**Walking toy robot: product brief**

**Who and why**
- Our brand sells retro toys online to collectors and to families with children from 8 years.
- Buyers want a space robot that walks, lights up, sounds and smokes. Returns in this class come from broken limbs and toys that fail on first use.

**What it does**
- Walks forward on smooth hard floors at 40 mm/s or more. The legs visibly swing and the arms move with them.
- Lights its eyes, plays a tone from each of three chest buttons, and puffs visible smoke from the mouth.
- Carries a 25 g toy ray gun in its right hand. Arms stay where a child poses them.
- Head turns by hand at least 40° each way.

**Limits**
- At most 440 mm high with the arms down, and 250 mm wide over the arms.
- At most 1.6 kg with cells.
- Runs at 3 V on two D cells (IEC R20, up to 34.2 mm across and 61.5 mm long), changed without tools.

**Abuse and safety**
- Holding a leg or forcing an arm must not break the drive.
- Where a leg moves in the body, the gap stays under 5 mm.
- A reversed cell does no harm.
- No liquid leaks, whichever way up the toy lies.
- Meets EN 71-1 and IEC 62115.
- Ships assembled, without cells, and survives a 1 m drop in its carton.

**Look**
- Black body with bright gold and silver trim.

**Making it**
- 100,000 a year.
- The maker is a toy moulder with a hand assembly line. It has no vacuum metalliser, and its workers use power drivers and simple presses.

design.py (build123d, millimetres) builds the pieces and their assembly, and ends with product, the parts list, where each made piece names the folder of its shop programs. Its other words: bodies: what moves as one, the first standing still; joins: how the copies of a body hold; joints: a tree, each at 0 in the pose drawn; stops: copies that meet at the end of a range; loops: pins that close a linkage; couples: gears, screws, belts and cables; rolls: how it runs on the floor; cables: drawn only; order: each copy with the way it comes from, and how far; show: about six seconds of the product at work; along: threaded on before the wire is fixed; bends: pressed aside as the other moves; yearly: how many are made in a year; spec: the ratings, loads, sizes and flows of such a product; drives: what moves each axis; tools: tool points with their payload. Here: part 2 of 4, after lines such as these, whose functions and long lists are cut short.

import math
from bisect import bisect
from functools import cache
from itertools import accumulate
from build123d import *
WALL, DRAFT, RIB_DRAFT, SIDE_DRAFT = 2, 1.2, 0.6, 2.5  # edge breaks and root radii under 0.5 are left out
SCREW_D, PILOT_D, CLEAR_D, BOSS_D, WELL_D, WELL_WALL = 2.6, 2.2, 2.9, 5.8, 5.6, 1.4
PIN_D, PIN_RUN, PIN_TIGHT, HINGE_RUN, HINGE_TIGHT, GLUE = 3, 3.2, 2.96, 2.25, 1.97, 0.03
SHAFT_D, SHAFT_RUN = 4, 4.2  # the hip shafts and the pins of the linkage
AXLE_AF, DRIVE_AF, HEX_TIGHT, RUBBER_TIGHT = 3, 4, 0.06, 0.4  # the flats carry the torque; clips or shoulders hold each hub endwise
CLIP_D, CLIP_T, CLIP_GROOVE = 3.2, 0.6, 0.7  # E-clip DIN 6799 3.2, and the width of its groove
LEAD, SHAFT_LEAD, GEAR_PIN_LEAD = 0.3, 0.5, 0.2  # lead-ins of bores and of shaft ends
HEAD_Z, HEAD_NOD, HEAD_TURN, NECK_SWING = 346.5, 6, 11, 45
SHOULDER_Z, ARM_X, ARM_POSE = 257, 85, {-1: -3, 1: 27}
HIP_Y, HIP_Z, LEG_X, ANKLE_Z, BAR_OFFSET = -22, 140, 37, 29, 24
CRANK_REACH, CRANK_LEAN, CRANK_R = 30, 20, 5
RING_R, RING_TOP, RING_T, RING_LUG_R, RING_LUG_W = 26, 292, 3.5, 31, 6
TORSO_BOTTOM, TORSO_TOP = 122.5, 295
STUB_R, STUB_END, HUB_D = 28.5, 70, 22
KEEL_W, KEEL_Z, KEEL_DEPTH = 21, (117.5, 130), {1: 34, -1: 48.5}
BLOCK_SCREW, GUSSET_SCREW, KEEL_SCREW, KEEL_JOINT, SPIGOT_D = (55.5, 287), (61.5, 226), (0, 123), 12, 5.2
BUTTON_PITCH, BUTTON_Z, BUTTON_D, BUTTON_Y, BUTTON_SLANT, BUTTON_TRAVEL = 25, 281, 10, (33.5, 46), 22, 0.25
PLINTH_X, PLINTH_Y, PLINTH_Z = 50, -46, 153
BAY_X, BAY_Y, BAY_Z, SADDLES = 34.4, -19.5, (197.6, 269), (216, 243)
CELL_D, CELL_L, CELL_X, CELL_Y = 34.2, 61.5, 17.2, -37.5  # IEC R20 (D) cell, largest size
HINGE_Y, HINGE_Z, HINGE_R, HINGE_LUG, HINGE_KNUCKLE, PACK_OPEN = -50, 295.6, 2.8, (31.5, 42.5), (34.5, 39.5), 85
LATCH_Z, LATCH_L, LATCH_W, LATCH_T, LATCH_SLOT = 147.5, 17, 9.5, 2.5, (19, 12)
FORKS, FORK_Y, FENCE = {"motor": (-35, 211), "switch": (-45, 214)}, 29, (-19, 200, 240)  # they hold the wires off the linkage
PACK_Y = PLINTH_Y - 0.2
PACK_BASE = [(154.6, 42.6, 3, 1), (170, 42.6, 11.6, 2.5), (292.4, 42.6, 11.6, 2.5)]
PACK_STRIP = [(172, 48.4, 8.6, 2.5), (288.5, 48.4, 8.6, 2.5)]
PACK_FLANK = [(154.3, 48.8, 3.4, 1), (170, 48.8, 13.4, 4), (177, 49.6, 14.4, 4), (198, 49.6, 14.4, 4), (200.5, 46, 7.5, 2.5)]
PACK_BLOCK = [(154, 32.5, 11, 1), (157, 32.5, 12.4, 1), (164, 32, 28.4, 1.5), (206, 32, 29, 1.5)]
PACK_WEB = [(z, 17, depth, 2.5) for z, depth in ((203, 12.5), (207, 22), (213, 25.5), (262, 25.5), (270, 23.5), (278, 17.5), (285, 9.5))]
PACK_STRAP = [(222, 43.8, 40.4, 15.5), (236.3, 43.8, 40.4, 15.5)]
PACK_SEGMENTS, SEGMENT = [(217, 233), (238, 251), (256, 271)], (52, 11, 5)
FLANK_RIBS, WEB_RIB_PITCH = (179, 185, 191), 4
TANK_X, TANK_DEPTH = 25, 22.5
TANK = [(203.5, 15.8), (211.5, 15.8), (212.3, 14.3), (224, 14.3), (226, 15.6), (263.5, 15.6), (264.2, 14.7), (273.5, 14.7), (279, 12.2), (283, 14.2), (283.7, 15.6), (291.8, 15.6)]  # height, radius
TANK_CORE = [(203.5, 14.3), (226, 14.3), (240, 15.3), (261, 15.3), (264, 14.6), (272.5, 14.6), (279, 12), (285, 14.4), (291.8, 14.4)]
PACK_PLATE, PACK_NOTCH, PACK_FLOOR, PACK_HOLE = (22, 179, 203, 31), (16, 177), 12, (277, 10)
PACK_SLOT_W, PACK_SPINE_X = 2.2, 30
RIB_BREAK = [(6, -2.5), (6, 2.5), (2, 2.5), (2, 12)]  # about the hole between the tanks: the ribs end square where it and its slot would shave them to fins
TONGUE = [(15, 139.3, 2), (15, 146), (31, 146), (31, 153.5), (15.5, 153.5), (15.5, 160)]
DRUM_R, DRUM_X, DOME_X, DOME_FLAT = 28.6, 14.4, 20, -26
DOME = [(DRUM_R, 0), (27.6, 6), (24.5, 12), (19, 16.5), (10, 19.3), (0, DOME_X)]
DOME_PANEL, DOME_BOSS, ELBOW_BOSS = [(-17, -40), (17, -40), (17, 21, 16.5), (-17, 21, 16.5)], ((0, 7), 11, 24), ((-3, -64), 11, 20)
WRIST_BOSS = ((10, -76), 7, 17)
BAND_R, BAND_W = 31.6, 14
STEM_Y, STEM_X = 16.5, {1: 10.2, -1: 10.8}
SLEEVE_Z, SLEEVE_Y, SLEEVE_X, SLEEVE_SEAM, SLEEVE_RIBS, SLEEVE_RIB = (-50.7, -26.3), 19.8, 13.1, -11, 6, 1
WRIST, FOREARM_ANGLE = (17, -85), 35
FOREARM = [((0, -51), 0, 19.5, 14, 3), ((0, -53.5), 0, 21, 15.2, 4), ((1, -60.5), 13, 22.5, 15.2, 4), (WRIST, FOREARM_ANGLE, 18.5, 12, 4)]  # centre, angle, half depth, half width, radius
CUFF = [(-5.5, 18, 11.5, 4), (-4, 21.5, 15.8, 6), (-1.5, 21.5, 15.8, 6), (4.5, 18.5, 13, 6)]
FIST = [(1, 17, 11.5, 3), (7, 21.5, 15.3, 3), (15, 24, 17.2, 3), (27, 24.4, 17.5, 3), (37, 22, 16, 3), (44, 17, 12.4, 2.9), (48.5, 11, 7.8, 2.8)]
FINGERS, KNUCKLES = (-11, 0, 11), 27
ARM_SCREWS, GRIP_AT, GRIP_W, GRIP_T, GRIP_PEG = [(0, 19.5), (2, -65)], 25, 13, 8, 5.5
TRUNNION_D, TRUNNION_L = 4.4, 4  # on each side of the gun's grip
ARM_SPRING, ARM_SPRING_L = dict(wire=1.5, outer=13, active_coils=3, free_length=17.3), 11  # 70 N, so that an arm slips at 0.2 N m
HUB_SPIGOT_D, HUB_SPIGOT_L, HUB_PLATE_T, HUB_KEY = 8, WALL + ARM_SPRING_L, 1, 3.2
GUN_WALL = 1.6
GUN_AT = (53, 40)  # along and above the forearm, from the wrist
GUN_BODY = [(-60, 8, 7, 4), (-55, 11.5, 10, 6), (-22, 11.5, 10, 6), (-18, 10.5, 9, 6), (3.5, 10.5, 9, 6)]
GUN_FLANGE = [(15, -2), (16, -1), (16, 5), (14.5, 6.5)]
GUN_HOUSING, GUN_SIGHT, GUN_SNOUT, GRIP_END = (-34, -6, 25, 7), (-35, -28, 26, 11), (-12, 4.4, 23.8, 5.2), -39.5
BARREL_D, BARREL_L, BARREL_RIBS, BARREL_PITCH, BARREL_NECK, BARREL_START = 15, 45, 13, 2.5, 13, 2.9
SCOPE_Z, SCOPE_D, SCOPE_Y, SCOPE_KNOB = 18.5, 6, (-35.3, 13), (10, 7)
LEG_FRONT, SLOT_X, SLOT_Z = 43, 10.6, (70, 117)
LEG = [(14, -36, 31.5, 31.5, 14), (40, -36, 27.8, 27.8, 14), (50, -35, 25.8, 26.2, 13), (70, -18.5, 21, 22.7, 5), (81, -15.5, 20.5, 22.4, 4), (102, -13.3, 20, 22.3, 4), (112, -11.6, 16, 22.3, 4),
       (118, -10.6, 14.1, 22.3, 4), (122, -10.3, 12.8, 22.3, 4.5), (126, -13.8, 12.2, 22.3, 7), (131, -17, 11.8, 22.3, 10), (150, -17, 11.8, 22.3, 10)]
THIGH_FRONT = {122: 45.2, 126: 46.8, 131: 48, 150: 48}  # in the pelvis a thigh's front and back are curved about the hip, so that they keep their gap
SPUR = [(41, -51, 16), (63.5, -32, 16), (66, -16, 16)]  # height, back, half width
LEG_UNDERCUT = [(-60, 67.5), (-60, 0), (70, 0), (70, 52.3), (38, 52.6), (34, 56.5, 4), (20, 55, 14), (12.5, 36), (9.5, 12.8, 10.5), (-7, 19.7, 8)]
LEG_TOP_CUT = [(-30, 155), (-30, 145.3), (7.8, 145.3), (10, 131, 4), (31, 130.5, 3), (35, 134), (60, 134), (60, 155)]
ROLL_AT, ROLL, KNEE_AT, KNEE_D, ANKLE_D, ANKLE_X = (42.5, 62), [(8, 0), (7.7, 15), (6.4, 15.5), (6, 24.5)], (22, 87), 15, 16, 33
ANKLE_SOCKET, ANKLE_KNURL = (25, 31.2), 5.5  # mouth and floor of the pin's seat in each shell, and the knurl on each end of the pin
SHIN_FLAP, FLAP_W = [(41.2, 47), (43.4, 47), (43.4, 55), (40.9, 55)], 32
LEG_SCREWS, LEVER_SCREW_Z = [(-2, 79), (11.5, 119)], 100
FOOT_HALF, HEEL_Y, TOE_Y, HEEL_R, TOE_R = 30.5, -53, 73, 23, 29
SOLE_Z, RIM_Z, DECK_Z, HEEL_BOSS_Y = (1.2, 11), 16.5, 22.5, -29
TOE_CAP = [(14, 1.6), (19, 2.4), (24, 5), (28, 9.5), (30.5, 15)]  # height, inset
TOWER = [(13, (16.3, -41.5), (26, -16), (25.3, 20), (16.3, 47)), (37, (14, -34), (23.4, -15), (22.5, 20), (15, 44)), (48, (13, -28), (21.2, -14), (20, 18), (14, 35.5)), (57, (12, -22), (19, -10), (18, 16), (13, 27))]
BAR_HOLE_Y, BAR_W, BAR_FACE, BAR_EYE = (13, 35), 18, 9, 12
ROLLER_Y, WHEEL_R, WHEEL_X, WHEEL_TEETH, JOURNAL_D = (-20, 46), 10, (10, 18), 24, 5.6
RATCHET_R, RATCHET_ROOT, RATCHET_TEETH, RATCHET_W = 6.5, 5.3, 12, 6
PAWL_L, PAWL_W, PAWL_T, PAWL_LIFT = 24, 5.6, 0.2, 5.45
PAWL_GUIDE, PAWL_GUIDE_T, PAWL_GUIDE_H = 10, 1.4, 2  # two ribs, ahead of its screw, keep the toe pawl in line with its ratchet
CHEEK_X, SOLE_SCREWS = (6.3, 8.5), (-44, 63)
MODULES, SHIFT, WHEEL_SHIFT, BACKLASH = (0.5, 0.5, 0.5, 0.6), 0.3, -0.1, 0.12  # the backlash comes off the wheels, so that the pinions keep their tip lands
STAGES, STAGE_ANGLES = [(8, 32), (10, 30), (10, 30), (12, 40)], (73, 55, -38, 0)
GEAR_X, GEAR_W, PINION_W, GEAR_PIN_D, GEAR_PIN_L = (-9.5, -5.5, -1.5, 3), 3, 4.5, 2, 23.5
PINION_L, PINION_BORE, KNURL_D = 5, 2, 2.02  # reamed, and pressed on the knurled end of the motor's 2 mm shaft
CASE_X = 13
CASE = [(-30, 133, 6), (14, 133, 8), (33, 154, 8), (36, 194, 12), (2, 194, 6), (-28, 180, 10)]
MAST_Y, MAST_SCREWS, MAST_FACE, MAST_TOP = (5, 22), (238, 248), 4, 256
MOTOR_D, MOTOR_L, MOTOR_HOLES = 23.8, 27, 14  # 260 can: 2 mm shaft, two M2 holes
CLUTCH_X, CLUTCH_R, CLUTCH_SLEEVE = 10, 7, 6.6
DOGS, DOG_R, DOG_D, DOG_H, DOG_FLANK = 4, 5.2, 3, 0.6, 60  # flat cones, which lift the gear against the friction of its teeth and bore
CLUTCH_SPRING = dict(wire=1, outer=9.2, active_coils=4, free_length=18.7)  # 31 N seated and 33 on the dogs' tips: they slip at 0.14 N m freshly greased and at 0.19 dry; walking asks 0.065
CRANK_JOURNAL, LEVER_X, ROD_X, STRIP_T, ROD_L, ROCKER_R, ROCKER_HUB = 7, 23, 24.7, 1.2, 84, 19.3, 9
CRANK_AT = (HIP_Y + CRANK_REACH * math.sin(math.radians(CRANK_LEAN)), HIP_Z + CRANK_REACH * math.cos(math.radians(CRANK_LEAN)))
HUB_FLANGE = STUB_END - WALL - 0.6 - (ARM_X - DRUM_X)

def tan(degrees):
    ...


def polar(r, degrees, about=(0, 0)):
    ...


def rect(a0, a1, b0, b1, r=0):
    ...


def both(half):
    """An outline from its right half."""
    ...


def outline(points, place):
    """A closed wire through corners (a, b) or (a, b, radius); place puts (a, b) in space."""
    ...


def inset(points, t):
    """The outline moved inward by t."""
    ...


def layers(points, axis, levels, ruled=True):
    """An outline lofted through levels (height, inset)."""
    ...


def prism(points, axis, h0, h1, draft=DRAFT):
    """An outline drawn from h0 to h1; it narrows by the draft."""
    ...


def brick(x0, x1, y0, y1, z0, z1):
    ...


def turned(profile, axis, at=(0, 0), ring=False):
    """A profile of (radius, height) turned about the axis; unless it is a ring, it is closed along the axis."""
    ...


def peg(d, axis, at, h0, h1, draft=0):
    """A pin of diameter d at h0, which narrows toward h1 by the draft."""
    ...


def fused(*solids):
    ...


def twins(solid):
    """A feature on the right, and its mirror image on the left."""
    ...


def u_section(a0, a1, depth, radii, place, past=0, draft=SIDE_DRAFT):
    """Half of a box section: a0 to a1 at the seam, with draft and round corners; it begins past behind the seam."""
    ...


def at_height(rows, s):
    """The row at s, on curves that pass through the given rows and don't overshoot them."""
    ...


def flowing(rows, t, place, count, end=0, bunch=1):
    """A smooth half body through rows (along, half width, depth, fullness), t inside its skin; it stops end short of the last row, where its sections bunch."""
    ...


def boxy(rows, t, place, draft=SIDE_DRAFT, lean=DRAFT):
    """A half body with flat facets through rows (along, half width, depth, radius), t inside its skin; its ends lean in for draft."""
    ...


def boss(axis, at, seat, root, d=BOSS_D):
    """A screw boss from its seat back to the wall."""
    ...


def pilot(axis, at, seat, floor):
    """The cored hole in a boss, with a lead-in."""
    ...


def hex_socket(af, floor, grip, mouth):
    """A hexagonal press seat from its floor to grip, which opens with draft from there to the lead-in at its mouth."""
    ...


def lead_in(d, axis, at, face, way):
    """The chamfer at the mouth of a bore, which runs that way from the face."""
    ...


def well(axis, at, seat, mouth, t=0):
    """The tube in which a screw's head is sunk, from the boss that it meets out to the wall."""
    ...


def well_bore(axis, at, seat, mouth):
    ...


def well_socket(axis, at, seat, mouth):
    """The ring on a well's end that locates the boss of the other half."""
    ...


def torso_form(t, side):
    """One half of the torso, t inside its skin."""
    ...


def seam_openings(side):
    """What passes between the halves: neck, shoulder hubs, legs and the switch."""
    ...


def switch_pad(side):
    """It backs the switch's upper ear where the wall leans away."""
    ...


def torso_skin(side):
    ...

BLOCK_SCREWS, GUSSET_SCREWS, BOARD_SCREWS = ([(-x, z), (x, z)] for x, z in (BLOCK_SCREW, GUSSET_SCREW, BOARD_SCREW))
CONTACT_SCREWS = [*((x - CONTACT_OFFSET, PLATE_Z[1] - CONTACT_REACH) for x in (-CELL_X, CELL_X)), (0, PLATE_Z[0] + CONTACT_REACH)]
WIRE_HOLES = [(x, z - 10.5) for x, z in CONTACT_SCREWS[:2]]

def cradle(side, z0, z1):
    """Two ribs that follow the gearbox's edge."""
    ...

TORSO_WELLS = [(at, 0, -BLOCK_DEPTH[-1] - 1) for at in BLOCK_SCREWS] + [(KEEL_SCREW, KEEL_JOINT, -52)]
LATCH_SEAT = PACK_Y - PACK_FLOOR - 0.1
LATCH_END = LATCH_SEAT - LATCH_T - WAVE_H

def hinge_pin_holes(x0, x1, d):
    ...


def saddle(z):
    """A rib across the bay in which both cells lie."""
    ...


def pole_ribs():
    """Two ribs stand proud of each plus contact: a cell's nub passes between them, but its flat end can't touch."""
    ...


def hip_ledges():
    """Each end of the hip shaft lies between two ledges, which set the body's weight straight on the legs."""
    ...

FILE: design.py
def make_torso_back():
    stop_x = (RING_LUG_R + RING_LUG_W / 2) * math.sin(math.radians(NECK_SWING)) + 0.05
    inside = [*(well("y", at, seat, mouth) for at, seat, mouth in TORSO_WELLS), *(boss("y", at, 0, -9) for at in GUSSET_SCREWS)]
    inside += [boss("y", at, BAY_Y + 9.5, BAY_Y) for at in CONTACT_SCREWS]
    inside += twins(prism(rect(stop_x, stop_x + 2.6, RING_TOP - RING_T - 0.5, TORSO_TOP), "y", -18, -46, -RIB_DRAFT))  # stops of the neck
    inside += [*cradle(-1, 139, 172), *hip_ledges(), switch_pad(-1), prism(rect(FENCE[0] - 0.6, FENCE[0] + 0.6, *FENCE[1:]), "y", -2, BAY_Y, -RIB_DRAFT)]
    lug = layers([(0, TORSO_TOP - 1.2), (PLINTH_Y, HINGE_Z - HINGE_R), (HINGE_Y - HINGE_R, HINGE_Z - HINGE_R + 0.15, 2.5), (HINGE_Y - HINGE_R, HINGE_Z + HINGE_R - 0.2, 2.5), (0, HINGE_Z + HINGE_R + 0.5)], "x", [(HINGE_LUG[0] - 1, 0), (HINGE_LUG[1] + 1, 0)])
    with BuildPart() as shell:
        add(torso_skin(-1))
        add([s for x0, x1 in ((HINGE_LUG[0] - 0.3, HINGE_KNUCKLE[0] + 0.2), (HINGE_KNUCKLE[1] - 0.2, HINGE_LUG[1] + 0.3)) for s in twins(lug & prism(rect(x0, x1, 280, 310), "y", 0, -56, RIB_DRAFT))])
        add(turned([(3.8, -51), (3.7, LATCH_SEAT), (2.5, LATCH_SEAT), (2.45, LATCH_END)], "y", (0, LATCH_Z)))
        add(turned([(3.7, -49.5), (3.4, -53.4), (2.2, -53.4), (2, -49.5)], "y", (0, LATCH_Z - 11.5), ring=True))
        add(torso_form(WALL, -1).cut(*inside), mode=Mode.SUBTRACT)
        add([*(saddle(z) for z in SADDLES), *pole_ribs()])
        add([peg(SPIGOT_D, "y", at, 0, 0.8, 10) for at in BLOCK_SCREWS])  # these locate the halves
        add([well("y", KEEL_SCREW, KEEL_JOINT, -1) & brick(-9, 9, -2, 20, KEEL_Z[0] + WALL + 0.5, 140)])
        add([well_bore("y", at, seat, mouth) for at, seat, mouth in TORSO_WELLS], mode=Mode.SUBTRACT)
        add([peg(CLEAR_D, "y", at, 1, -9) for at in GUSSET_SCREWS], mode=Mode.SUBTRACT)
        add([pilot("y", at, BAY_Y, BAY_Y + 8.3) for at in CONTACT_SCREWS] + [pilot("y", (0, LATCH_Z), LATCH_END, LATCH_END + 8.5)], mode=Mode.SUBTRACT)
        add([peg(3, "y", at, BAY_Y - 1, BAY_Y + 3) for at in WIRE_HOLES], mode=Mode.SUBTRACT)
        add(hinge_pin_holes(HINGE_LUG[0] - 1, HINGE_LUG[1] + 1, HINGE_TIGHT), mode=Mode.SUBTRACT)
        add(seam_openings(-1), mode=Mode.SUBTRACT)
    return shell.part


def on_pack(x=0):
    return lambda a, h, z: Vector(x + a, PACK_Y - h, z)


def tank(rows, t):
    flare = TANK_DEPTH * tan(3)
    return boxy([(z, r + flare, TANK_DEPTH + r, r - 0.3) for z, r in rows], t, on_pack(TANK_X), 3)


def pack_notch(t):
    half, top = PACK_NOTCH
    return prism(inset(rect(-half, half, 140, top, 3), -t), "y", PACK_Y - PACK_FLOOR + t, PACK_Y - 40, -2)


@cache
def pack_form(t):
    """The backpack, t inside its skin."""
    bodies = [boxy(rows, t, on_pack()) for rows in (PACK_STRIP, PACK_STRAP)]
    # At each steep slope the inner skin steps up (1) or down (-1), so that the slope keeps its wall
    for rows, steps in ((PACK_BASE, (0, 1, 0)), (PACK_FLANK, (0, 1, 0, -1, 0)), (PACK_BLOCK, (0, 1, 1, 0)), (PACK_WEB, (0, 1, 0, 0, 0, 0, 0))):
        bodies.append(boxy([(z + t * 0.5 * way, half, max(depth, t + 1), r) for way, (z, half, depth, r) in zip(steps, rows)], t, on_pack()))
    bodies += [boxy([(z0, *SEGMENT), (z1, *SEGMENT)], t, on_pack()) for z0, z1 in PACK_SEGMENTS]
    return fused(*bodies, *twins(tank(TANK_CORE if t else TANK, t))).cut(pack_notch(t))


def tongue(y0):
    return prism(both(TONGUE), "y", y0, PACK_Y - PACK_FLOOR, 0)


def pack_slot():
    """The slot that runs up from the hole between the tanks."""
    return prism(rect(-PACK_SLOT_W / 2, PACK_SLOT_W / 2, PACK_HOLE[0], TORSO_TOP), "y", PACK_Y - 7, PACK_Y - 30, -DRAFT)


def make_backpack():
    half, z0, z1, depth = PACK_PLATE
    flank, flank_depth, flank_r = PACK_FLANK[2][1:]
    knuckle = [(HINGE_Y + HINGE_R, 291.5), (HINGE_Y + HINGE_R, HINGE_Z + HINGE_R, 2.6), (HINGE_Y - HINGE_R, HINGE_Z + HINGE_R - 0.2, 2.6), (HINGE_Y - HINGE_R - 2, 291.5)]
    cell_ribs = twins(prism(rect(CELL_X - 0.55, CELL_X + 0.55, 214, 260), "y", CELL_Y - CELL_D / 2 - 0.3, -86, -RIB_DRAFT))
    rib_break = prism([(x, PACK_HOLE[0] + z) for x, z in both(RIB_BREAK)], "y", PACK_Y, PACK_Y - 30, -RIB_DRAFT)
    with BuildPart() as cover:
        add([boxy([(z, 1.7, h + 1.9, 0.9) for z, _, h, _ in PACK_WEB], 0, on_pack(k * WEB_RIB_PITCH), 1) for k in range(-2, 3)])
        add(rib_break, mode=Mode.SUBTRACT)
        add(pack_form(0))
        add([boxy([(z, flank + 1.1, flank_depth + 1.1, flank_r), (z + 3.4, flank + 1.1, flank_depth + 1.1, flank_r)], 0, on_pack()) for z in FLANK_RIBS])
        add(prism(rect(-half, half, z0, z1, 1), "y", PACK_Y - depth + 4, PACK_Y - depth, 3).fuse(prism(rect(-PACK_NOTCH[0] - 3, PACK_NOTCH[0] + 3, 165, z0 + 1.5, 4), "y", PACK_Y - 27, PACK_Y - 30, 3)))
        add(turned([(3, -85), (2.8, -87.2), (1.8, -87.2), (1.6, -85)], "y", (0, 229), ring=True))
        add(pack_notch(0), mode=Mode.SUBTRACT)
        add(pack_form(WALL).cut(*cell_ribs, peg(PACK_HOLE[1] + 3, "y", (0, PACK_HOLE[0]), PACK_Y - 2, PACK_Y - 30, -DRAFT)), mode=Mode.SUBTRACT)
        add(tongue(PACK_Y - PACK_FLOOR + WALL))
        add(twins(prism(knuckle, "x", *HINGE_KNUCKLE, 0)))
        add(prism(rect(-PACK_SPINE_X, PACK_SPINE_X, 291.5, HINGE_Z + HINGE_R - 0.5), "y", HINGE_Y + WALL / 2, HINGE_Y - WALL / 2))
        add(pack_slot(), mode=Mode.SUBTRACT)
        add(hinge_pin_holes(HINGE_KNUCKLE[0] - 1, HINGE_KNUCKLE[1] + 1, HINGE_RUN), mode=Mode.SUBTRACT)
        add(peg(PACK_HOLE[1] - 0.4, "y", (0, PACK_HOLE[0]), PACK_Y - 3.6, PACK_Y - 30, -DRAFT), mode=Mode.SUBTRACT)
        with BuildSketch(Plane.XZ.offset(PACK_FLOOR - PACK_Y)):
            with Locations((0, LATCH_Z)):
                SlotOverall(*LATCH_SLOT)
        extrude(amount=-WALL, mode=Mode.SUBTRACT)
    return cover.part


def make_latch():
    """The turn button under the backpack; it passes the slot when it lies level."""
    with BuildPart() as latch:
        with BuildSketch():
            SlotOverall(LATCH_L, LATCH_W, rotation=90)
            Circle(2.62, mode=Mode.SUBTRACT)
        extrude(amount=LATCH_T)
        add([prism(rect(-0.9, 0.9, way * 5.3, way * 7.4), "z", LATCH_T, LATCH_T + 3) for way in (-1, 1)])
    return latch.part


def button_form(t):
    length = BUTTON_Y[1] - BUTTON_Y[0]
    face = Plane((0, length - t, 0), z_dir=(0, 1, tan(BUTTON_SLANT)))
    return peg(BUTTON_D - 2 * t, "y", (0, 0), -0.5 * (t > 0), length + 4, RIB_DRAFT).split(face, Keep.BOTTOM)


def make_button():
    with BuildPart() as button:
        add(button_form(0))
        add(brick(-2, 2, 0, WALL, -7.5, -4))  # key and stop
        add(button_form(1.4).cut(peg(2.6, "y", (0, 0), 0, 16, -RIB_DRAFT)), mode=Mode.SUBTRACT)
    return button.part


# ---------------------------------------------------------------- arms; side is 1 for the outer shell and -1 for the inner
def from_wrist(along, above=0):
    return polar(above, FOREARM_ANGLE, polar(along, FOREARM_ANGLE - 90, WRIST))


def on_forearm(side):
    return lambda a, h, s: Vector(side * h, *from_wrist(s, a))


def forearm(t, side, strip=False):
    """The forearm, or the raised strip along its seam."""
    wires = []
    for k, (centre, angle, half, width, r) in enumerate(FOREARM):
        drop = (t + 0.6 * strip) * (k < 2) - 3 * (t > 0 and k == 3)
        half, width, r = (half + 1.3 * (k > 1) - 0.6 * (k < 2), 6, 0.6) if strip else (half - t, width - t, r - t)
        start = polar(abs(drop), angle - 90, centre)
        wires.append(u_section(-half, half, width, r, lambda a, h: Vector(side * h, *polar(a, angle, start)) - Vector(0, 0, h * tan(DRAFT) * (k == 0)), 0.5 * (t > 0)))
    return Solid.make_loft(wires, True)


def shoulder_dome(t):
    arc = Edge.make_spline([Vector(x * (1 - t / DOME_X), 0, r * (1 - t / DRUM_R)) for r, x in DOME], [(1, 0, -0.04), (0, 0, -1)])
    back = [arc @ 1, Vector(-0.5 * (t > 0), 0, 0), *([arc @ 0 - Vector(0.5, 0, 0)] if t > 0 else []), arc @ 0]
    return Solid.revolve(Face(Wire([arc, *(Edge.make_line(p, q) for p, q in zip(back, back[1:]))])), 360, Axis.X)


def above_sleeve(t, side):
    return prism(rect(-50, 50, DOME_FLAT + t, 50), "x", -side, side * 30, 0.7)


@cache
def fist(t, side):
    return flowing(FIST, t, on_forearm(side), 16, max(t, 0), 1.5)


@cache
def arm_form(t, side):
    """One shell of the right arm, t inside its skin."""
    shoulder = shoulder_dome(t) if side > 0 else peg(2 * (DRUM_R - t), "x", (0, 0), 0.5 * (t > 0), t - DRUM_X, DRAFT)
    stem = boxy([(-58, STEM_Y, STEM_X[side], 2.5), (-12, STEM_Y, STEM_X[side], 2.5)], t, lambda a, h, z: Vector(side * h, a, z), DRAFT)
    parts = [shoulder & above_sleeve(t, side), stem, forearm(t, side), fist(t, side)]
    if side > 0:
        parts += [peg(d - 2 * t, "x", at, 10, x - t, 2) for at, d, x in (DOME_BOSS, ELBOW_BOSS, WRIST_BOSS)]
    return fused(*parts) if t else fused(*parts, boxy(CUFF, 0, on_forearm(side)), forearm(0, side, True))


ARM_JOINTS = [*ARM_SCREWS, from_wrist(GRIP_AT, -5)]


def grip_slot(side):
    """The opening in the right fist for the gun's grip."""
    half = GRIP_W / 2 + 0.3
    return prism([from_wrist(GRIP_AT + a, b) for a, b in ((-half, 17), (half, 17), (half, 30), (-half, 30))], "x", -side, side * (GRIP_T / 2 + 0.1))


def grip_socket(side):
    """The tube that takes one trunnion of the gun's grip, and its bore."""
    at, face = from_wrist(GRIP_AT, GRIP_PEG), side * (GRIP_T / 2 + 0.2)
    return peg(TRUNNION_D + 3.2, "x", at, face, side * 20, -RIB_DRAFT), peg(TRUNNION_D + 0.2, "x", at, face, side * 14.5, RIB_DRAFT)


def finger_lines(side):
    lines = [[from_wrist(s, v) for s, v in ((KNUCKLES + 0.5, v - 0.5), (44, v - 0.5), (44, v + 0.5), (KNUCKLES + 0.5, v + 0.5))] for v in FINGERS]
    lines.append([from_wrist(s, v) for s, v in ((KNUCKLES, -20), (KNUCKLES + 1, -20), (KNUCKLES + 1, 17), (KNUCKLES, 17))])
    return fused(*(prism(line, "x", side * 6, side * 22, -DRAFT) for line in lines)).cut(fist(0.6, side))


@cache
def outer_arm(armed):
    socket, bore = grip_socket(1)
    with BuildPart() as shell:
        add(arm_form(0, 1))
        add(shoulder_dome(-0.9) & prism(DOME_PANEL, "x", 6, 25) & above_sleeve(0.4, 1))
        add(finger_lines(1), mode=Mode.SUBTRACT)
        add(arm_form(WALL, 1).cut(*(boss("x", at, 0, 25) for at in ARM_JOINTS), *[socket] * armed), mode=Mode.SUBTRACT)
        add([pilot("x", at, 0, 12.5) for at in ARM_JOINTS], mode=Mode.SUBTRACT)
        if armed:
            add([grip_slot(1), bore], mode=Mode.SUBTRACT)
    return shell.part


@cache
def inner_arm(armed):
    thumb = prism([(*from_wrist(s, v), 4) for s, v in ((9, 3), (33, 7), (33, 17), (9, 17))], "x", -8, -24, 4)
    socket, bore = grip_socket(-1)
    with BuildPart() as shell:
        add(arm_form(0, -1))
        add(fist(-1.5, -1) & thumb)
        add(finger_lines(-1).cut(thumb), mode=Mode.SUBTRACT)
        add(arm_form(WALL, -1).cut(*(well("x", at, 0, -25) for at in ARM_JOINTS), *[socket] * armed), mode=Mode.SUBTRACT)
        add([well_socket("x", at, 0, -25) for at in ARM_JOINTS])
        add([well_bore("x", at, 0, -25) for at in ARM_JOINTS], mode=Mode.SUBTRACT)
        with BuildSketch(Plane.YZ.offset(-DRUM_X)):  # for the hub's spigot
            Circle(HUB_SPIGOT_D / 2 + 0.12)
        extrude(amount=WALL, mode=Mode.SUBTRACT)
        if armed:
            add([grip_slot(-1), bore], mode=Mode.SUBTRACT)
    return shell.part


def mirrored(part):
    with BuildPart() as left:
        add(mirror(part, Plane.YZ, mode=Mode.PRIVATE))
    return left.part


def make_right_arm_outer():
    return outer_arm(True)


def make_right_arm_inner():
    return inner_arm(True)


def make_left_arm_outer():
    return mirrored(outer_arm(False))


def make_left_arm_inner():
    return mirrored(inner_arm(False))


def band_gap():
    """The band is open where the upper arm leaves the drum."""
    return prism([(0, 0), (-28.5, -35), (28.5, -35)], "x", 1, -BAND_W - 1, -RIB_DRAFT)


def make_shoulder_band():
    slope = BAND_W * tan(DRAFT)
    with BuildPart() as ring:
        add(turned([(DRUM_R + 0.1, 0), (BAND_R, 0, 0.6), (BAND_R - slope, -BAND_W, 0.6), (DRUM_R + 0.1 - slope, -BAND_W)], "x", ring=True))
        add(band_gap(), mode=Mode.SUBTRACT)
    return ring.part


def ribbed(depth, side):
    """The ribbed cover of the upper arm, on one side of its seam."""
    z0, z1 = SLEEVE_Z
    pitch, r = (z1 - z0) / SLEEVE_RIBS, min(2.4, depth - 1.4)
    rows = [(z0 + (k + f) * pitch, SLEEVE_Y - low, depth - low, r - low * 0.6) for k in range(SLEEVE_RIBS) for f, low in ((0, SLEEVE_RIB), (0.3, 0), (0.7, 0))]
    return boxy([*rows, (z1, *rows[0][1:])], 0, lambda a, h, z: Vector(side * h, a, z), DRAFT, RIB_DRAFT)


def sleeve_room():
    return u_prism(STEM_Y + 0.3, STEM_X[1] - SLEEVE_SEAM + 0.05)


def u_prism(half, depth):
    return Solid.extrude(Face(u_section(-half, half, depth, 2, lambda a, h: Vector(h, a, SLEEVE_Z[0] - 3), 1, DRAFT)), (0, 0, SLEEVE_Z[1] - SLEEVE_Z[0] + 6))


def make_sleeve():
    with BuildPart() as sleeve:
        add(ribbed(SLEEVE_X - SLEEVE_SEAM, 1))
        add(sleeve_room(), mode=Mode.SUBTRACT)
    return sleeve.part


def make_sleeve_plate():
    with BuildPart() as plate:
        add(ribbed(DRUM_X + SLEEVE_SEAM - 0.4, -1))
    return plate.part


def make_shoulder_hub():
    """It turns in the torso and carries an arm by friction."""
    flange = HUB_FLANGE
    with BuildPart() as hub:
        add(turned([(4.2, -15), (4.4, -WALL), (HUB_D / 2 - WALL, -WALL), (HUB_D / 2 - WALL + 0.1, flange - WALL), (HUB_D / 2 + 3, flange - WALL), (HUB_D / 2 + 3, flange), (HUB_D / 2, flange), (HUB_D / 2 - 0.05, 0), (HUB_SPIGOT_D / 2, 0), (HUB_SPIGOT_D / 2 - 0.14, HUB_SPIGOT_L)], "z"))
        add(twins(prism(rect(1.6, HUB_KEY + 0.35, -1.3, 1.3), "z", HUB_SPIGOT_L, HUB_SPIGOT_L + HUB_PLATE_T - 0.2)))
        add(pilot("z", (0, 0), HUB_SPIGOT_L, -5), mode=Mode.SUBTRACT)
        add(hex_socket(DRIVE_AF, -6.6, -13.5, -15), mode=Mode.SUBTRACT)
    return hub.part


HUB_PLATE = rect(-7.5, 7.5, -7.5, 7.5, 5)


def make_hub_plate():
    """It holds the arm's spring down. Its slot is keyed to the hub, so that turning the arm can't undo the screw."""
    with BuildPart() as plate:
        with BuildSketch():
            add(Face(outline(HUB_PLATE, Vector)))
            SlotCenterToCenter(2 * HUB_KEY, CLEAR_D, mode=Mode.SUBTRACT)
        extrude(amount=HUB_PLATE_T)
    return plate.part


def coil(sizes, length):
    with BuildPart() as spring:
        Cylinder(sizes["outer"] / 2, length, align=(Align.CENTER, Align.CENTER, Align.MIN))
        Hole(sizes["outer"] / 2 - sizes["wire"])
    return spring.part


def make_shoulder_spring():
    return coil(ARM_SPRING, ARM_SPRING_L)


# ---------------------------------------------------------------- gun
@cache
def gun_form(t):
    grip = GRIP_AT - GUN_AT[0]
    blocks = [(rect(y0, y1, 4, top, 1.5), half) for y0, y1, top, half in (GUN_HOUSING, GUN_SIGHT, GUN_SNOUT)] + [(rect(grip - GRIP_W / 2, grip + GRIP_W / 2, GRIP_END, 0, 2), GRIP_T / 2)]
    flange = turned([(0, GUN_FLANGE[0][1] - 0.5 + t), *((r - t, y + math.copysign(t, 2 - y) * (1 - 0.5 * (r > 15))) for r, y in GUN_FLANGE), (0, GUN_FLANGE[-1][1] + 0.5 - t)], "y")
    return fused(boxy(GUN_BODY, t, lambda a, h, y: Vector(h, y, a)), flange & brick(-0.5 * (t > 0), 20, -9, 9, -20, 20), *(prism(inset(p, t), "x", -0.5 * (t > 0), half - t) for p, half in blocks))


def gun_openings():
    return [peg(BARREL_NECK + 0.1, "y", (0, 0), 3, 9), peg(SCOPE_D + 0.1, "y", (0, SCOPE_Z), GUN_SIGHT[0] - 1, GUN_FLANGE[-1][1] + 1)]


GUN_PEGS = [(-48, 0), (-11, 0)]


@cache
def gun_half(pegged):
    trunnion = (GRIP_AT - GUN_AT[0], GRIP_PEG - GUN_AT[1])
    with BuildPart() as half:
        add(gun_form(0))
        add([prism(rect(y, y + 1.6, 13, 21), "x", 6, GUN_HOUSING[3] + 0.8) for y in range(-25, -8, 4)])
        add([peg(4.5, "x", (y, -1), 8.4, 10.6, 10) for y in (-41, -34, -27)])
        add(peg(TRUNNION_D, "x", trunnion, GRIP_T / 2 - 0.5, GRIP_T / 2 + TRUNNION_L, RIB_DRAFT))
        add(gun_form(GUN_WALL).cut(*(peg(5, "x", at, 0, 12, -RIB_DRAFT) for at in GUN_PEGS)), mode=Mode.SUBTRACT)
        if pegged:
            add([peg(2.3, "x", at, 0, -3) for at in GUN_PEGS])
        else:
            add([peg(2.4, "x", at, 0, 6.5) for at in GUN_PEGS], mode=Mode.SUBTRACT)
        add([*gun_openings(), peg(1.8, "x", trunnion, 1, GRIP_T / 2 + TRUNNION_L - 1.4, RIB_DRAFT)], mode=Mode.SUBTRACT)
    return half.part


def make_gun_right():
    return gun_half(True)


def make_gun_left():
    return mirrored(gun_half(False))


def barrel_bore():
    return peg(BARREL_NECK - 2.6, "y", (0, 0), 1, 7 + BARREL_L - WALL, RIB_DRAFT)


def make_barrel():
    r, start = BARREL_D / 2, 7.1
    ribs = [(r - low, start + (k + f) * BARREL_PITCH) for k in range(BARREL_RIBS) for f, low in ((0, 0.5), (0.3, -0.2), (0.7, -0.2))]
    end = start + BARREL_RIBS * BARREL_PITCH
    with BuildPart() as barrel:
        add(turned([(8, BARREL_START), (8, 4.7), (BARREL_NECK / 2, 4.8), (BARREL_NECK / 2, start - 0.1), *ribs, (r - 0.5, end), (r - 0.5, 6.6 + BARREL_L, 0.8), (1, 7 + BARREL_L)], "y"))
        add(twins(peg(2.6, "x", (BARREL_L, 0), r - 1.2, r + 1)))
        add(barrel_bore(), mode=Mode.SUBTRACT)
    return barrel.part


def make_scope():
    (y0, y1), (knob, length) = SCOPE_Y, SCOPE_KNOB
    with BuildPart() as scope:
        add(turned([(knob / 2 - 0.6, y0 - length), (knob / 2, y0), (SCOPE_D / 2, y0), (SCOPE_D / 2 - 0.45, y1)], "y"))
        add([peg(1.2, "y", polar(knob / 2 - 0.3, 30 * k), y0, y0 - length + 1, 1) for k in range(12)])
        add([turned([(2.9, y0 - length), (2.8, y0 - 1.6), (1.5, y0 - 1.5), (1.25, y0 + 22)], "y"), peg(2.8, "y", (0, 0), y1, y0 + 24, RIB_DRAFT)], mode=Mode.SUBTRACT)
    return scope.part


# ---------------------------------------------------------------- legs; side is 1 for the outer shell and -1 for the inner
def leg_width(z, side):
    return at_height(LEG, z)[2 + (side < 0)]

@cache
def leg_form(t, side):
    """One shell of the right leg before its ends are cut, t inside its skin."""
    past, wires = 0.5 * (t > 0), []
    for k, (z, back, outer, inner, r) in enumerate(LEG):
        top, steep = k == len(LEG) - 1, 1.25 if 45 < z < 75 or 120 < z < 130 else 1
        wires.append(u_section(back + t * steep, THIGH_FRONT.get(z, LEG_FRONT) - t, (outer if side > 0 else inner) - t, (r - t, 3 - t), lambda a, h: Vector(side * h, a, z - top * (t + h * tan(DRAFT)) - t * (k == 0)), past))
    spur = Solid.make_loft([outline([(back + t * 1.4, -past), (0, -past), (0, half - t), (back + t * 1.4 + 3, half - t)], lambda a, h: Vector(side * h, a, z - (t * 0.9 + h * tan(DRAFT)) * (z > 50))) for z, back, half in SPUR], True)
    roll = turned([(r - t, side * (x - (t if x else past))) for r, x in ROLL], "x", ROLL_AT)
    return fused(Solid.make_loft(wires, True), spur, roll)


def leg_cuts(side):
    """The arch over the foot, and the top of the thigh inside the pelvis."""
    return [prism(points, "x", 0, side * 36, -0.8) for points in (LEG_UNDERCUT, LEG_TOP_CUT)]


def leg_slot(side):
    """The open front of the thigh, where the levelling bar shows."""
    return prism(rect(LEG_FRONT - 4, LEG_FRONT + 4, SLOT_Z[0] + 1, SLOT_Z[1]), "x", -side, side * SLOT_X)


def leg_skin(side):
    knee, ankle = leg_width(KNEE_AT[1], side), (0, ANKLE_Z)
    rail = prism([(LEG_FRONT - 1.6, SLOT_Z[0] - 2), (LEG_FRONT + 1.3, SLOT_Z[0] - 2), (LEG_FRONT + 1.3, 104), (LEG_FRONT - 1.6, 112)], "x", 0, side * 15.5)
    ring = turned([(KNEE_D / 2, side * (knee - 1)), (KNEE_D / 2 - 0.3, side * (knee + 1.6)), (KNEE_D / 2 - 2.4, side * (knee + 1.6)), (KNEE_D / 2 - 2.7, side * (knee + 0.4)), (2.6, side * (knee + 0.4)), (2.3, side * (knee + 1.6))], "x", KNEE_AT)
    return fused(leg_form(0, side), rail, ring, peg(ANKLE_D, "x", ankle, side * 27, side * ANKLE_X, 3))


def ankle_hollow(side, t):
    return peg(ANKLE_D - 0.4 - 2 * t, "x", (0, ANKLE_Z), side * 24, side * (ANKLE_X - t), DRAFT)


def ankle_socket(side):
    """The boss, the hollow round it, and the blind hole into which one end of the ankle pin is pressed, so that the pin ties the two shells together."""
    ankle, (face, floor) = (0, ANKLE_Z), (side * x for x in ANKLE_SOCKET)
    hole = peg(PIN_TIGHT, "x", ankle, face, floor).fuse(lead_in(PIN_TIGHT, "x", ankle, face, side))
    return peg(6.4, "x", ankle, face, side * 35, -DRAFT), ankle_hollow(side, WALL), hole


@cache
def outer_leg():
    socket, hollow, hole = ankle_socket(1)
    hip = LEVER_X + STRIP_T - LEG_X
    with BuildPart() as shell:
        add(leg_skin(1))
        add(leg_form(WALL, 1).fuse(hollow).cut(socket, *(boss("x", at, 0, 30) for at in LEG_SCREWS)), mode=Mode.SUBTRACT)
        add(peg(7.6, "x", (0, HIP_Z), hip, 10.5, -RIB_DRAFT))
        add([*leg_cuts(1), leg_slot(1)], mode=Mode.SUBTRACT)
        add(prism(SHIN_FLAP, "x", 0, FLAP_W / 2))
        add([hole, peg(SHAFT_RUN, "x", (0, HIP_Z), 13, -20, -RIB_DRAFT), lead_in(SHAFT_RUN, "x", (0, HIP_Z), LEG[-1][2], -1), *(pilot("x", at, 0, leg_width(at[1], 1) - 2.6) for at in LEG_SCREWS)], mode=Mode.SUBTRACT)
    return shell.part


@cache
def inner_leg():
    socket, hollow, hole = ankle_socket(-1)
    seat, lever_screw = LEVER_X - LEG_X, (0, LEVER_SCREW_Z)
    bosses = [boss("x", lever_screw, seat, -30, 7), peg(7.6, "x", (0, HIP_Z), seat, -30, -RIB_DRAFT)]
    with BuildPart() as shell:
        add(leg_skin(-1))
        add(leg_form(WALL, -1).fuse(hollow).cut(socket, *bosses, *(well("x", at, 0, -30) for at in LEG_SCREWS)), mode=Mode.SUBTRACT)
        add([well_socket("x", at, 0, -30) for at in LEG_SCREWS])
        add([*leg_cuts(-1), leg_slot(-1)], mode=Mode.SUBTRACT)
        add(prism(SHIN_FLAP, "x", 0, -FLAP_W / 2))
        add([hole, peg(SHAFT_RUN, "x", (0, HIP_Z), -23, 0, -RIB_DRAFT), lead_in(SHAFT_RUN, "x", (0, HIP_Z), -LEG[-1][3], 1), pilot("x", lever_screw, seat, seat - 7.3), *(well_bore("x", at, 0, -30) for at in LEG_SCREWS)], mode=Mode.SUBTRACT)
    return shell.part


def make_right_leg_outer():
    return outer_leg()


def make_right_leg_inner():
    return inner_leg()


def make_left_leg_outer():
    return mirrored(outer_leg())


def make_left_leg_inner():
    return mirrored(inner_leg())


LEVER_WAY = 90 - CRANK_LEAN
LEVER_SLOT = [polar(CRANK_REACH + way * (CRANK_R + 0.5), LEVER_WAY) for way in (-1, 1)]
LEVER_HOLES = [((0, 0), SHAFT_RUN), ((0, LEVER_SCREW_Z - HIP_Z), CLEAR_D)]
LEVER = [(-4.5, LEVER_SCREW_Z - HIP_Z - 5, 4), (4.5, LEVER_SCREW_Z - HIP_Z - 5, 4), (6.4, -3, 8), (*polar(5.5, LEVER_WAY - 90, polar(CRANK_REACH + 11.5, LEVER_WAY)), 4), (*polar(5.5, LEVER_WAY + 90, polar(CRANK_REACH + 11.5, LEVER_WAY)), 4), (-6.2, 1, 8)]


def make_leg_lever():
    """It rocks on the hip shaft."""
    with BuildPart() as lever:
        with BuildSketch():
            add(Face(outline(LEVER, Vector)))
            SlotCenterPoint(polar(CRANK_REACH, LEVER_WAY), LEVER_SLOT[1], SHAFT_RUN, mode=Mode.SUBTRACT)
            for at, d in LEVER_HOLES:
                with Locations(at):
                    Circle(d / 2, mode=Mode.SUBTRACT)
        extrude(amount=STRIP_T)
    return lever.part


def make_levelling_bar():
    """With the leg it forms a parallelogram that keeps the sole flat; its face shows in the thigh. Origin: its lower eye."""
    length = HIP_Z - ANKLE_Z
    face = [(BAR_FACE, length - 14), (BAR_FACE - 2.4, length - 14), (BAR_FACE - 2.4, 56), (BAR_FACE - 5.4, 50), (BAR_FACE - 5.4, 37), (BAR_FACE - 3, 37), (BAR_FACE - 3, 49.4), (BAR_FACE, 55.4)]
    web = [(-3.5, 0), (3.5, 0), (4.6, 49), (BAR_FACE - 1, 56), (BAR_FACE - 1, length - 15), (3.5, length), (-3.5, length)]
    with BuildPart() as bar:
        add(layers(face, "x", [(-BAR_W / 2, 0.15), (0, 0), (BAR_W / 2, 0.15)]))
        add(prism(web, "x", -1.2, 1.2, 0))
        add([turned([(3.8, -BAR_EYE / 2), (3.9, 0), (3.8, BAR_EYE / 2)], "x", (0, z)) for z in (0, length)])
        add(peg(PIN_TIGHT, "x", (0, 0), -BAR_EYE / 2, BAR_EYE / 2), mode=Mode.SUBTRACT)
        add(turned([(SHAFT_RUN / 2 + 0.1, -BAR_EYE / 2), (SHAFT_RUN / 2, -2.5), (SHAFT_RUN / 2, 2.5), (SHAFT_RUN / 2 + 0.1, BAR_EYE / 2)], "x", (0, length)), mode=Mode.SUBTRACT)
        add(twins(lead_in(SHAFT_RUN + 0.2, "x", (0, length), BAR_EYE / 2, -1)), mode=Mode.SUBTRACT)
    return bar.part


# ---------------------------------------------------------------- feet
def footprint(y0=HEEL_Y, y1=TOE_Y, r0=HEEL_R, r1=TOE_R):
    return [(-FOOT_HALF, y0, r0), (FOOT_HALF, y0, r0), (FOOT_HALF, y1, r1), (-FOOT_HALF, y1, r1)]


@cache
def foot_form(t):
    base = SOLE_Z[1] - 0.5 * (t > 0)
    rim = layers(footprint(), "z", [(base, t), (RIM_Z - 0.6 - t, t + 0.15), (RIM_Z - t, t + 0.8)])
    toe = layers(footprint(y0=6, r0=17), "z", [(z - t * (k + 2) / 6, d + t) for k, (z, d) in enumerate(TOE_CAP)], False)
    heel = layers(footprint(y1=-22, r1=3), "z", [(13, t + 0.9), (DECK_Z - 1 - t, t + 1.1), (DECK_Z - t, t + 2.1)])
    tower = Solid.make_loft([outline(inset(both([(*p, 1.5) for p in plan]), t * (1 + 0.15 * (z > 40))), lambda a, b: Vector(a, b, z - t * (z == TOWER[-1][0]))) for z, *plan in TOWER], True)
    return fused(rim, toe, heel, tower)


def ankle_holes(x0, x1):
    return twins(peg(PIN_RUN, "x", (0, ANKLE_Z), x0, x1))


def bar_opening():
    return prism(rect(-SLOT_X, SLOT_X, *BAR_HOLE_Y, 1), "z", 42, 60, -DRAFT)


def make_foot():
    journal_top = WHEEL_R + JOURNAL_D / 2 + 0.15
    keepers = [s for y0, y1 in ((-45, ROLLER_Y[0] + 6), (ROLLER_Y[1] - 6, ROLLER_Y[1] + 6)) for s in twins(prism(rect(CHEEK_X[0] + 0.5, CHEEK_X[1] - 0.5, y0, y1), "z", journal_top, 60, -RIB_DRAFT))]
    heel_boss = prism([(HEEL_BOSS_Y - 4.3, SOLE_Z[1]), (HEEL_BOSS_Y + 4.3, SOLE_Z[1]), (HEEL_BOSS_Y + 4, DECK_Z - 1, 3.8), (HEEL_BOSS_Y - 4, DECK_Z - 1, 3.8)], "x", FOOT_HALF - 2.4, FOOT_HALF + 0.7, 0)
    with BuildPart() as foot:
        add(foot_form(0))
        add(twins(heel_boss))
        add(foot_form(WALL).cut(*keepers, *(boss("z", (0, y), SOLE_Z[1], 40) for y in SOLE_SCREWS)), mode=Mode.SUBTRACT)
        add([pilot("z", (0, y), SOLE_Z[1], SOLE_Z[1] + 9) for y in SOLE_SCREWS], mode=Mode.SUBTRACT)
        add([bar_opening(), *ankle_holes(18, 28)], mode=Mode.SUBTRACT)
    return foot.part


def sole_form(t):
    z0, z1 = SOLE_Z
    return layers(footprint(), "z", [(z0 + t, t + 2.2 - t * 0.3), (z0 + 1.5 + t * 0.7, t + 0.9), (z0 + 4 + t * 0.3, t + 0.4), (z1 + 0.5 * (t > 0), t + 0.2)])


def cheek_holes(x0, x1):
    return [s for y in (0, BAR_OFFSET) for s in twins(peg(PIN_RUN, "x", (y, ANKLE_Z), x0, x1))]


HEEL_PAWL, TOE_PAWL = (ROLLER_Y[0] + PAWL_L, WHEEL_R - PAWL_LIFT), (ROLLER_Y[1] - PAWL_L, WHEEL_R + PAWL_LIFT)


def pawl_window():
    return brick(-4.5, 4.5, ROLLER_Y[0] - 4, HEEL_PAWL[0] + 5, 0, HEEL_PAWL[1])


def make_sole():
    floor, (x0, x1), top = SOLE_Z[0] + 1, CHEEK_X, WHEEL_R + JOURNAL_D / 2 + 0.1
    half = JOURNAL_D / 2 + 0.1
    notches = [[(y + half + 0.15, top), (y + half, WHEEL_R - half, half - 0.1), (y - half, WHEEL_R - half, half - 0.1), (y - half - 0.15, top)] for y in ROLLER_Y]
    cheek = [(ROLLER_Y[0] - 8, floor), (ROLLER_Y[1] + 8, floor), (ROLLER_Y[1] + 7.5, top), *notches[1], (BAR_OFFSET + 12, top), (BAR_OFFSET + 4, ANKLE_Z + 5, 4), (-4, ANKLE_Z + 5, 4), (-10, top), *notches[0], (ROLLER_Y[0] - 7.5, top)]
    guide = rect(PAWL_W / 2 + 0.05, x0 + 0.5, TOE_PAWL[0] + PAWL_GUIDE, TOE_PAWL[0] + PAWL_GUIDE + PAWL_GUIDE_T)
    with BuildPart() as sole:
        add(sole_form(0))
        add(sole_form(WALL).cut(*(well("z", (0, y), SOLE_Z[1], 0) for y in SOLE_SCREWS)), mode=Mode.SUBTRACT)
        add([well_socket("z", (0, y), SOLE_Z[1], 0) for y in SOLE_SCREWS])
        add(twins(prism(cheek, "x", x0 - 1, x1 + 1, 0) & prism(rect(x0 - 0.2, x1 + 0.2, HEEL_Y, TOE_Y), "z", 0, 40, RIB_DRAFT)))
        add(prism(rect(-x0 - 0.5, x0 + 0.5, HEEL_PAWL[0] - 4, HEEL_PAWL[0] + 6.5), "z", floor, HEEL_PAWL[1] + WALL))
        add([boss("z", (0, HEEL_PAWL[0]), HEEL_PAWL[1] + 9.6, HEEL_PAWL[1]), boss("z", (0, TOE_PAWL[0]), TOE_PAWL[1], floor)])
        add(twins(prism(guide, "z", floor, TOE_PAWL[1] + PAWL_GUIDE_H, RIB_DRAFT)))
        add(pawl_window(), mode=Mode.SUBTRACT)
        add([s for y in ROLLER_Y for s in twins(brick(WHEEL_X[0] - 0.8, WHEEL_X[1] + 0.8, y - 8.5, y + 8.5, 0, 5))], mode=Mode.SUBTRACT)
        add([pilot("z", (0, HEEL_PAWL[0]), HEEL_PAWL[1], HEEL_PAWL[1] + 8.4), pilot("z", (0, TOE_PAWL[0]), TOE_PAWL[1], 3.2)], mode=Mode.SUBTRACT)
        add([*(well_bore("z", (0, y), SOLE_Z[1], 0) for y in SOLE_SCREWS), *cheek_holes(x0 - 1, x1 + 1)], mode=Mode.SUBTRACT)
    return sole.part


def make_ratchet():
    """The middle of a roller axle, with its journals."""
    teeth = [polar(r, 90 - 360 / RATCHET_TEETH * k - a) for k in range(RATCHET_TEETH) for r, a in ((RATCHET_ROOT, 1), (RATCHET_R, 1), (RATCHET_R, 4))]
    half = [(JOURNAL_D / 2 + 1, RATCHET_W / 2), (JOURNAL_D / 2 + 1, CHEEK_X[0] - 0.5), (JOURNAL_D / 2, CHEEK_X[0] - 0.5), (JOURNAL_D / 2 - 0.05, WHEEL_X[0])]
    with BuildPart() as ratchet:
        with BuildSketch():
            Polygon(*reversed(teeth), align=None)
        extrude(amount=RATCHET_W / 2, both=True)
        add(turned([*((r, -z) for r, z in reversed(half)), *half], "z"))
        add([hex_socket(AXLE_AF, 0, s * RATCHET_W / 2, s * WHEEL_X[0]) for s in (-1, 1)], mode=Mode.SUBTRACT)
    return ratchet.part


def make_wheel():
    """A rubber roller with a toothed tread."""
    pitch, width = 360 / WHEEL_TEETH, WHEEL_X[1] - WHEEL_X[0]
    tread = [polar(r, pitch * (k + f)) for k in range(WHEEL_TEETH) for r, f in ((WHEEL_R, -0.25), (WHEEL_R, 0.25), (WHEEL_R - 0.5, 0.4), (WHEEL_R - 0.5, 0.6))]
    with BuildPart() as wheel:
        with BuildSketch():
            Polygon(*tread, align=None)
            RegularPolygon((AXLE_AF - RUBBER_TIGHT) / 2, 6, major_radius=False, mode=Mode.SUBTRACT)
        extrude(amount=width)
        add(turned([(4, width), (4.2, width - 4), (6.6, width - 4), (6.8, width)], "z", ring=True), mode=Mode.SUBTRACT)
        add(turned([(AXLE_AF / 2 + SHAFT_LEAD, 0), (AXLE_AF / 2 - SHAFT_LEAD, 2 * SHAFT_LEAD)], "z"), mode=Mode.SUBTRACT)
    return wheel.part


PAWL = [(-4, -PAWL_W / 2, 1.5), (PAWL_L, -PAWL_W / 2, 0.3), (PAWL_L, PAWL_W / 2, 0.3), (-4, PAWL_W / 2, 1.5)]


def make_pawl():
    """A leaf that lets its roller turn forward only."""
    with BuildPart() as pawl:
        with BuildSketch():
            add(Face(outline(PAWL, Vector)))
            Circle(SCREW_D / 2 + 0.1, mode=Mode.SUBTRACT)
        extrude(amount=PAWL_T)
    return pawl.part


def hex_bar(af, length, grooves=()):
    """grooves: where the groove for each E-clip begins."""
    with BuildPart() as bar:
        with BuildSketch():
            RegularPolygon(af / 2, 6, major_radius=False)
        extrude(amount=length / 2, both=True)
        tip, end = af / 2 - SHAFT_LEAD, length / 2
        add(turned([(tip, -end), (tip + 2, 2 - end), (tip + 2, end - 2), (tip, end)], "z"), mode=Mode.INTERSECT)
        for z in grooves:
            add(turned(rect(CLIP_D / 2, af, z, z + CLIP_GROOVE), "z", ring=True), mode=Mode.SUBTRACT)
    return bar.part


def round_bar(d, length):
    with BuildPart() as bar:
        Cylinder(d / 2, length)
        chamfer(bar.edges().filter_by(GeomType.CIRCLE), SHAFT_LEAD)
    return bar.part


AXLE_L, CRANK_SHAFT_L, SHOULDER_SHAFT_L = 2 * WHEEL_X[1], 2 * (LEVER_X - 2.5), 2 * (ARM_X - DRUM_X - 6.6)
HIP_SHAFT_L, BAR_SHAFT_L, ANKLE_PIN_L = 107, 91, 62
ROCKER_X = 0.3 - ROD_X
CRANK_GROOVES, ROCKER_GROOVES = (-CLUTCH_X - CLIP_GROOVE, CLUTCH_X), (ROCKER_X - 0.1 - CLIP_GROOVE, ROCKER_X + ROCKER_HUB + 0.1)


def make_roller_axle():
    return hex_bar(AXLE_AF, AXLE_L)


def make_crank_shaft():
    return hex_bar(DRIVE_AF, CRANK_SHAFT_L, CRANK_GROOVES)


def make_shoulder_shaft():
    return hex_bar(DRIVE_AF, SHOULDER_SHAFT_L, ROCKER_GROOVES)


def make_hip_shaft():
    return round_bar(SHAFT_D, HIP_SHAFT_L)


def make_bar_shaft():
    return round_bar(SHAFT_D, BAR_SHAFT_L)


def make_ankle_pin():
    """Its ends are knurled, and the foot turns on its smooth middle."""
    return round_bar(PIN_D, ANKLE_PIN_L)


# ---------------------------------------------------------------- gearbox and linkage; none of it shows
def shaft_places():
    """Motor, three gear pins and crank shaft, in (y, z)."""
    places = [CRANK_AT]
    for teeth, module, angle in reversed(list(zip(STAGES, MODULES, STAGE_ANGLES))):
        places.insert(0, polar(module * (sum(teeth) / 2 + SHIFT + WHEEL_SHIFT), angle, places[0]))
    return places


SHAFTS = shaft_places()
MOTOR_SCREWS = [polar(MOTOR_HOLES / 2, STAGE_ANGLES[0] + a, SHAFTS[0]) for a in (-90, 90)]


def gear_face(teeth, module, shift, backlash, turn):
    """Involute teeth of 20 degrees; one tooth points along turn."""
    pitch_r, pressure = module * teeth / 2, math.radians(20)
    base, tip, root = pitch_r * math.cos(pressure), pitch_r + module * (1 + shift), pitch_r - module * (1.25 - shift)
    thick = module * (math.pi / 2 + 2 * shift * math.tan(pressure)) - backlash
    involute = lambda a: math.tan(a) - a
    half = lambda r: math.degrees(thick / 2 / pitch_r + involute(pressure) - involute(math.acos(min(base / r, 1))))
    start, edges = max(base, root), []
    radii = (start, (start + tip) / 2, tip)
    for k in range(teeth):
        a = turn + 360 * k / teeth
        up, down = ([Vector(polar(r, a + way * half(r))) for r in radii] for way in (-1, 1))
        feet = [Vector(polar(root, b)) for b in (a - half(start), a + half(start), a + 360 / teeth - half(start))]
        edges += [Edge.make_three_point_arc(*up), Edge.make_line(up[-1], down[-1]), Edge.make_three_point_arc(*reversed(down)), Edge.make_line(*feet[1:])]
        edges += [Edge.make_line(feet[0], up[0]), Edge.make_line(down[0], feet[1])] if root < base else []
    return Face(Wire(edges))


def pinion_face(stage, turn=0):
    return gear_face(STAGES[stage][0], MODULES[stage], SHIFT, 0, turn)


def wheel_face(stage):
    """A wheel shows a gap to its pinion, which shows it a tooth."""
    teeth = STAGES[stage][1]
    return gear_face(teeth, MODULES[stage], WHEEL_SHIFT, BACKLASH, STAGE_ANGLES[stage] + 180 / teeth)


def make_pinion():
    with BuildPart() as pinion:
        extrude(pinion_face(0), PINION_L, (0, 0, 1))
        Hole(PINION_BORE / 2)
    return pinion.part


def compound_gear(stage):
    with BuildPart() as gear:
        extrude(wheel_face(stage), GEAR_W, (0, 0, 1))
        extrude(pinion_face(stage + 1, STAGE_ANGLES[stage + 1] + 180), GEAR_W + PINION_W, (0, 0, 1))
        Hole(GEAR_PIN_D / 2 - 0.03)
    return gear.part


def make_gear_pin():
    """Its middle is knurled, and holds its gear in place."""
    with BuildPart() as pin:
        Cylinder(GEAR_PIN_D / 2, GEAR_PIN_L)
        chamfer(pin.edges().filter_by(GeomType.CIRCLE), GEAR_PIN_LEAD)
    return pin.part


def make_first_gear():
    return compound_gear(0)


def make_second_gear():
    return compound_gear(1)


def make_third_gear():
    return compound_gear(2)


def dogs(t, face, turn=0):
    return [peg(DOG_D + 4 * t, "z", polar(DOG_R, turn + 360 * k / DOGS), face, face - DOG_H - t, DOG_FLANK) for k in range(DOGS)]


def make_output_gear():
    """It runs greased on the clutch's sleeve, and a spring presses it on to the clutch's dogs."""
    with BuildPart() as gear:
        extrude(wheel_face(3), GEAR_W, (0, 0, 1))
        Hole(CLUTCH_SLEEVE / 2 + 0.06)
        add(dogs(0.03, GEAR_W, LEVER_WAY), mode=Mode.SUBTRACT)
    return gear.part


def make_clutch():
    """It lies between two E-clips with its gear and spring, so the spring's thrust stays in the shaft."""
    length = CLUTCH_X - GEAR_X[3] - GEAR_W
    with BuildPart() as clutch:
        add(turned([(CLUTCH_SLEEVE / 2 - 0.09, -8), (CLUTCH_SLEEVE / 2, 0), (CLUTCH_R, 0), (CLUTCH_R, WALL), (3.8, WALL), (3.8, length)], "z"))
        add(dogs(0, 0))
        add([hex_socket(DRIVE_AF, 0, grip, mouth) for grip, mouth in ((-5, -8), (length - 1, length))], mode=Mode.SUBTRACT)
    return clutch.part


CLUTCH_SPRING_L = GEAR_X[3] + CLUTCH_X - 1


def make_clutch_spring():
    return coil(CLUTCH_SPRING, CLUTCH_SPRING_L)


CRANK_BACK, CRANK_FACE, PIN_END = CRANK_SHAFT_L / 2, LEVER_X - 0.3, ROD_X + STRIP_T + 2.5


def make_crank():
    """It runs in a boss of the gearbox, trapped between that and the leg's lever; z is measured from the robot's middle."""
    with BuildPart() as crank:
        add(turned([(CRANK_JOURNAL / 2 - 0.1, CASE_X - WALL), (CRANK_JOURNAL / 2, CRANK_BACK), (CRANK_R + 3, CRANK_BACK), (CRANK_R + 3, CRANK_FACE)], "z"))
        add(turned([(SHAFT_D / 2, CRANK_FACE), (SHAFT_D / 2, PIN_END - 0.4), (SHAFT_D / 2 - 0.4, PIN_END)], "z", (CRANK_R, 0)))
        add(hex_socket(DRIVE_AF, CRANK_BACK, CASE_X + 1, CASE_X - WALL), mode=Mode.SUBTRACT)
    return crank.part


ROD_EDGE = [(-4.5, -4.5, 4.4), (3, -4.5, 5), (9, -3, 5), (ROD_L - 9, -3, 5), (ROD_L - 3, -4.5, 5), (ROD_L + 4.5, -4.5, 4.4)]
ROD = [*ROD_EDGE, *((x, -y, r) for x, y, r in reversed(ROD_EDGE))]


def make_connecting_rod():
    with BuildPart() as rod:
        with BuildSketch():
            add(Face(outline(ROD, Vector)))
            with Locations((0, 0), (ROD_L, 0)):
                Circle(SHAFT_RUN / 2, mode=Mode.SUBTRACT)
        extrude(amount=STRIP_T)
    return rod.part


def make_rocker():
    """It swings the shoulder shaft by 15 degrees each way. It slips along the hexagon, and lies between two E-clips."""
    with BuildPart() as rocker:
        with BuildSketch():
            Polygon((0, -4.4), (ROCKER_R, -3.4), (ROCKER_R, 3.4), (0, 4.4), align=None)
            with Locations((ROCKER_R, 0)):
                Circle(3.8)
        extrude(amount=-3)
        add(peg(9, "z", (0, 0), 0, -ROCKER_HUB, DRAFT))
        add(turned([(SHAFT_D / 2, 0), (SHAFT_D / 2, 3.6), (SHAFT_D / 2 - 0.4, 4)], "z", (ROCKER_R, 0)))
        add(hex_socket(DRIVE_AF + 2 * HEX_TIGHT, 0, -7, -ROCKER_HUB), mode=Mode.SUBTRACT)
    return rocker.part


def case_form(t, side):
    form = prism(inset(CASE, t), "x", -side * 0.5 * (t > 0), side * (CASE_X - t))
    if side > 0:  # the mast that carries the smoke unit
        mast = prism(inset(rect(*MAST_Y, CASE[3][1] - WALL, MAST_TOP, 1), t), "x", MAST_FACE - 0.5 * (t > 0), CASE_X - t)
        form = form.fuse(mast)
    return form
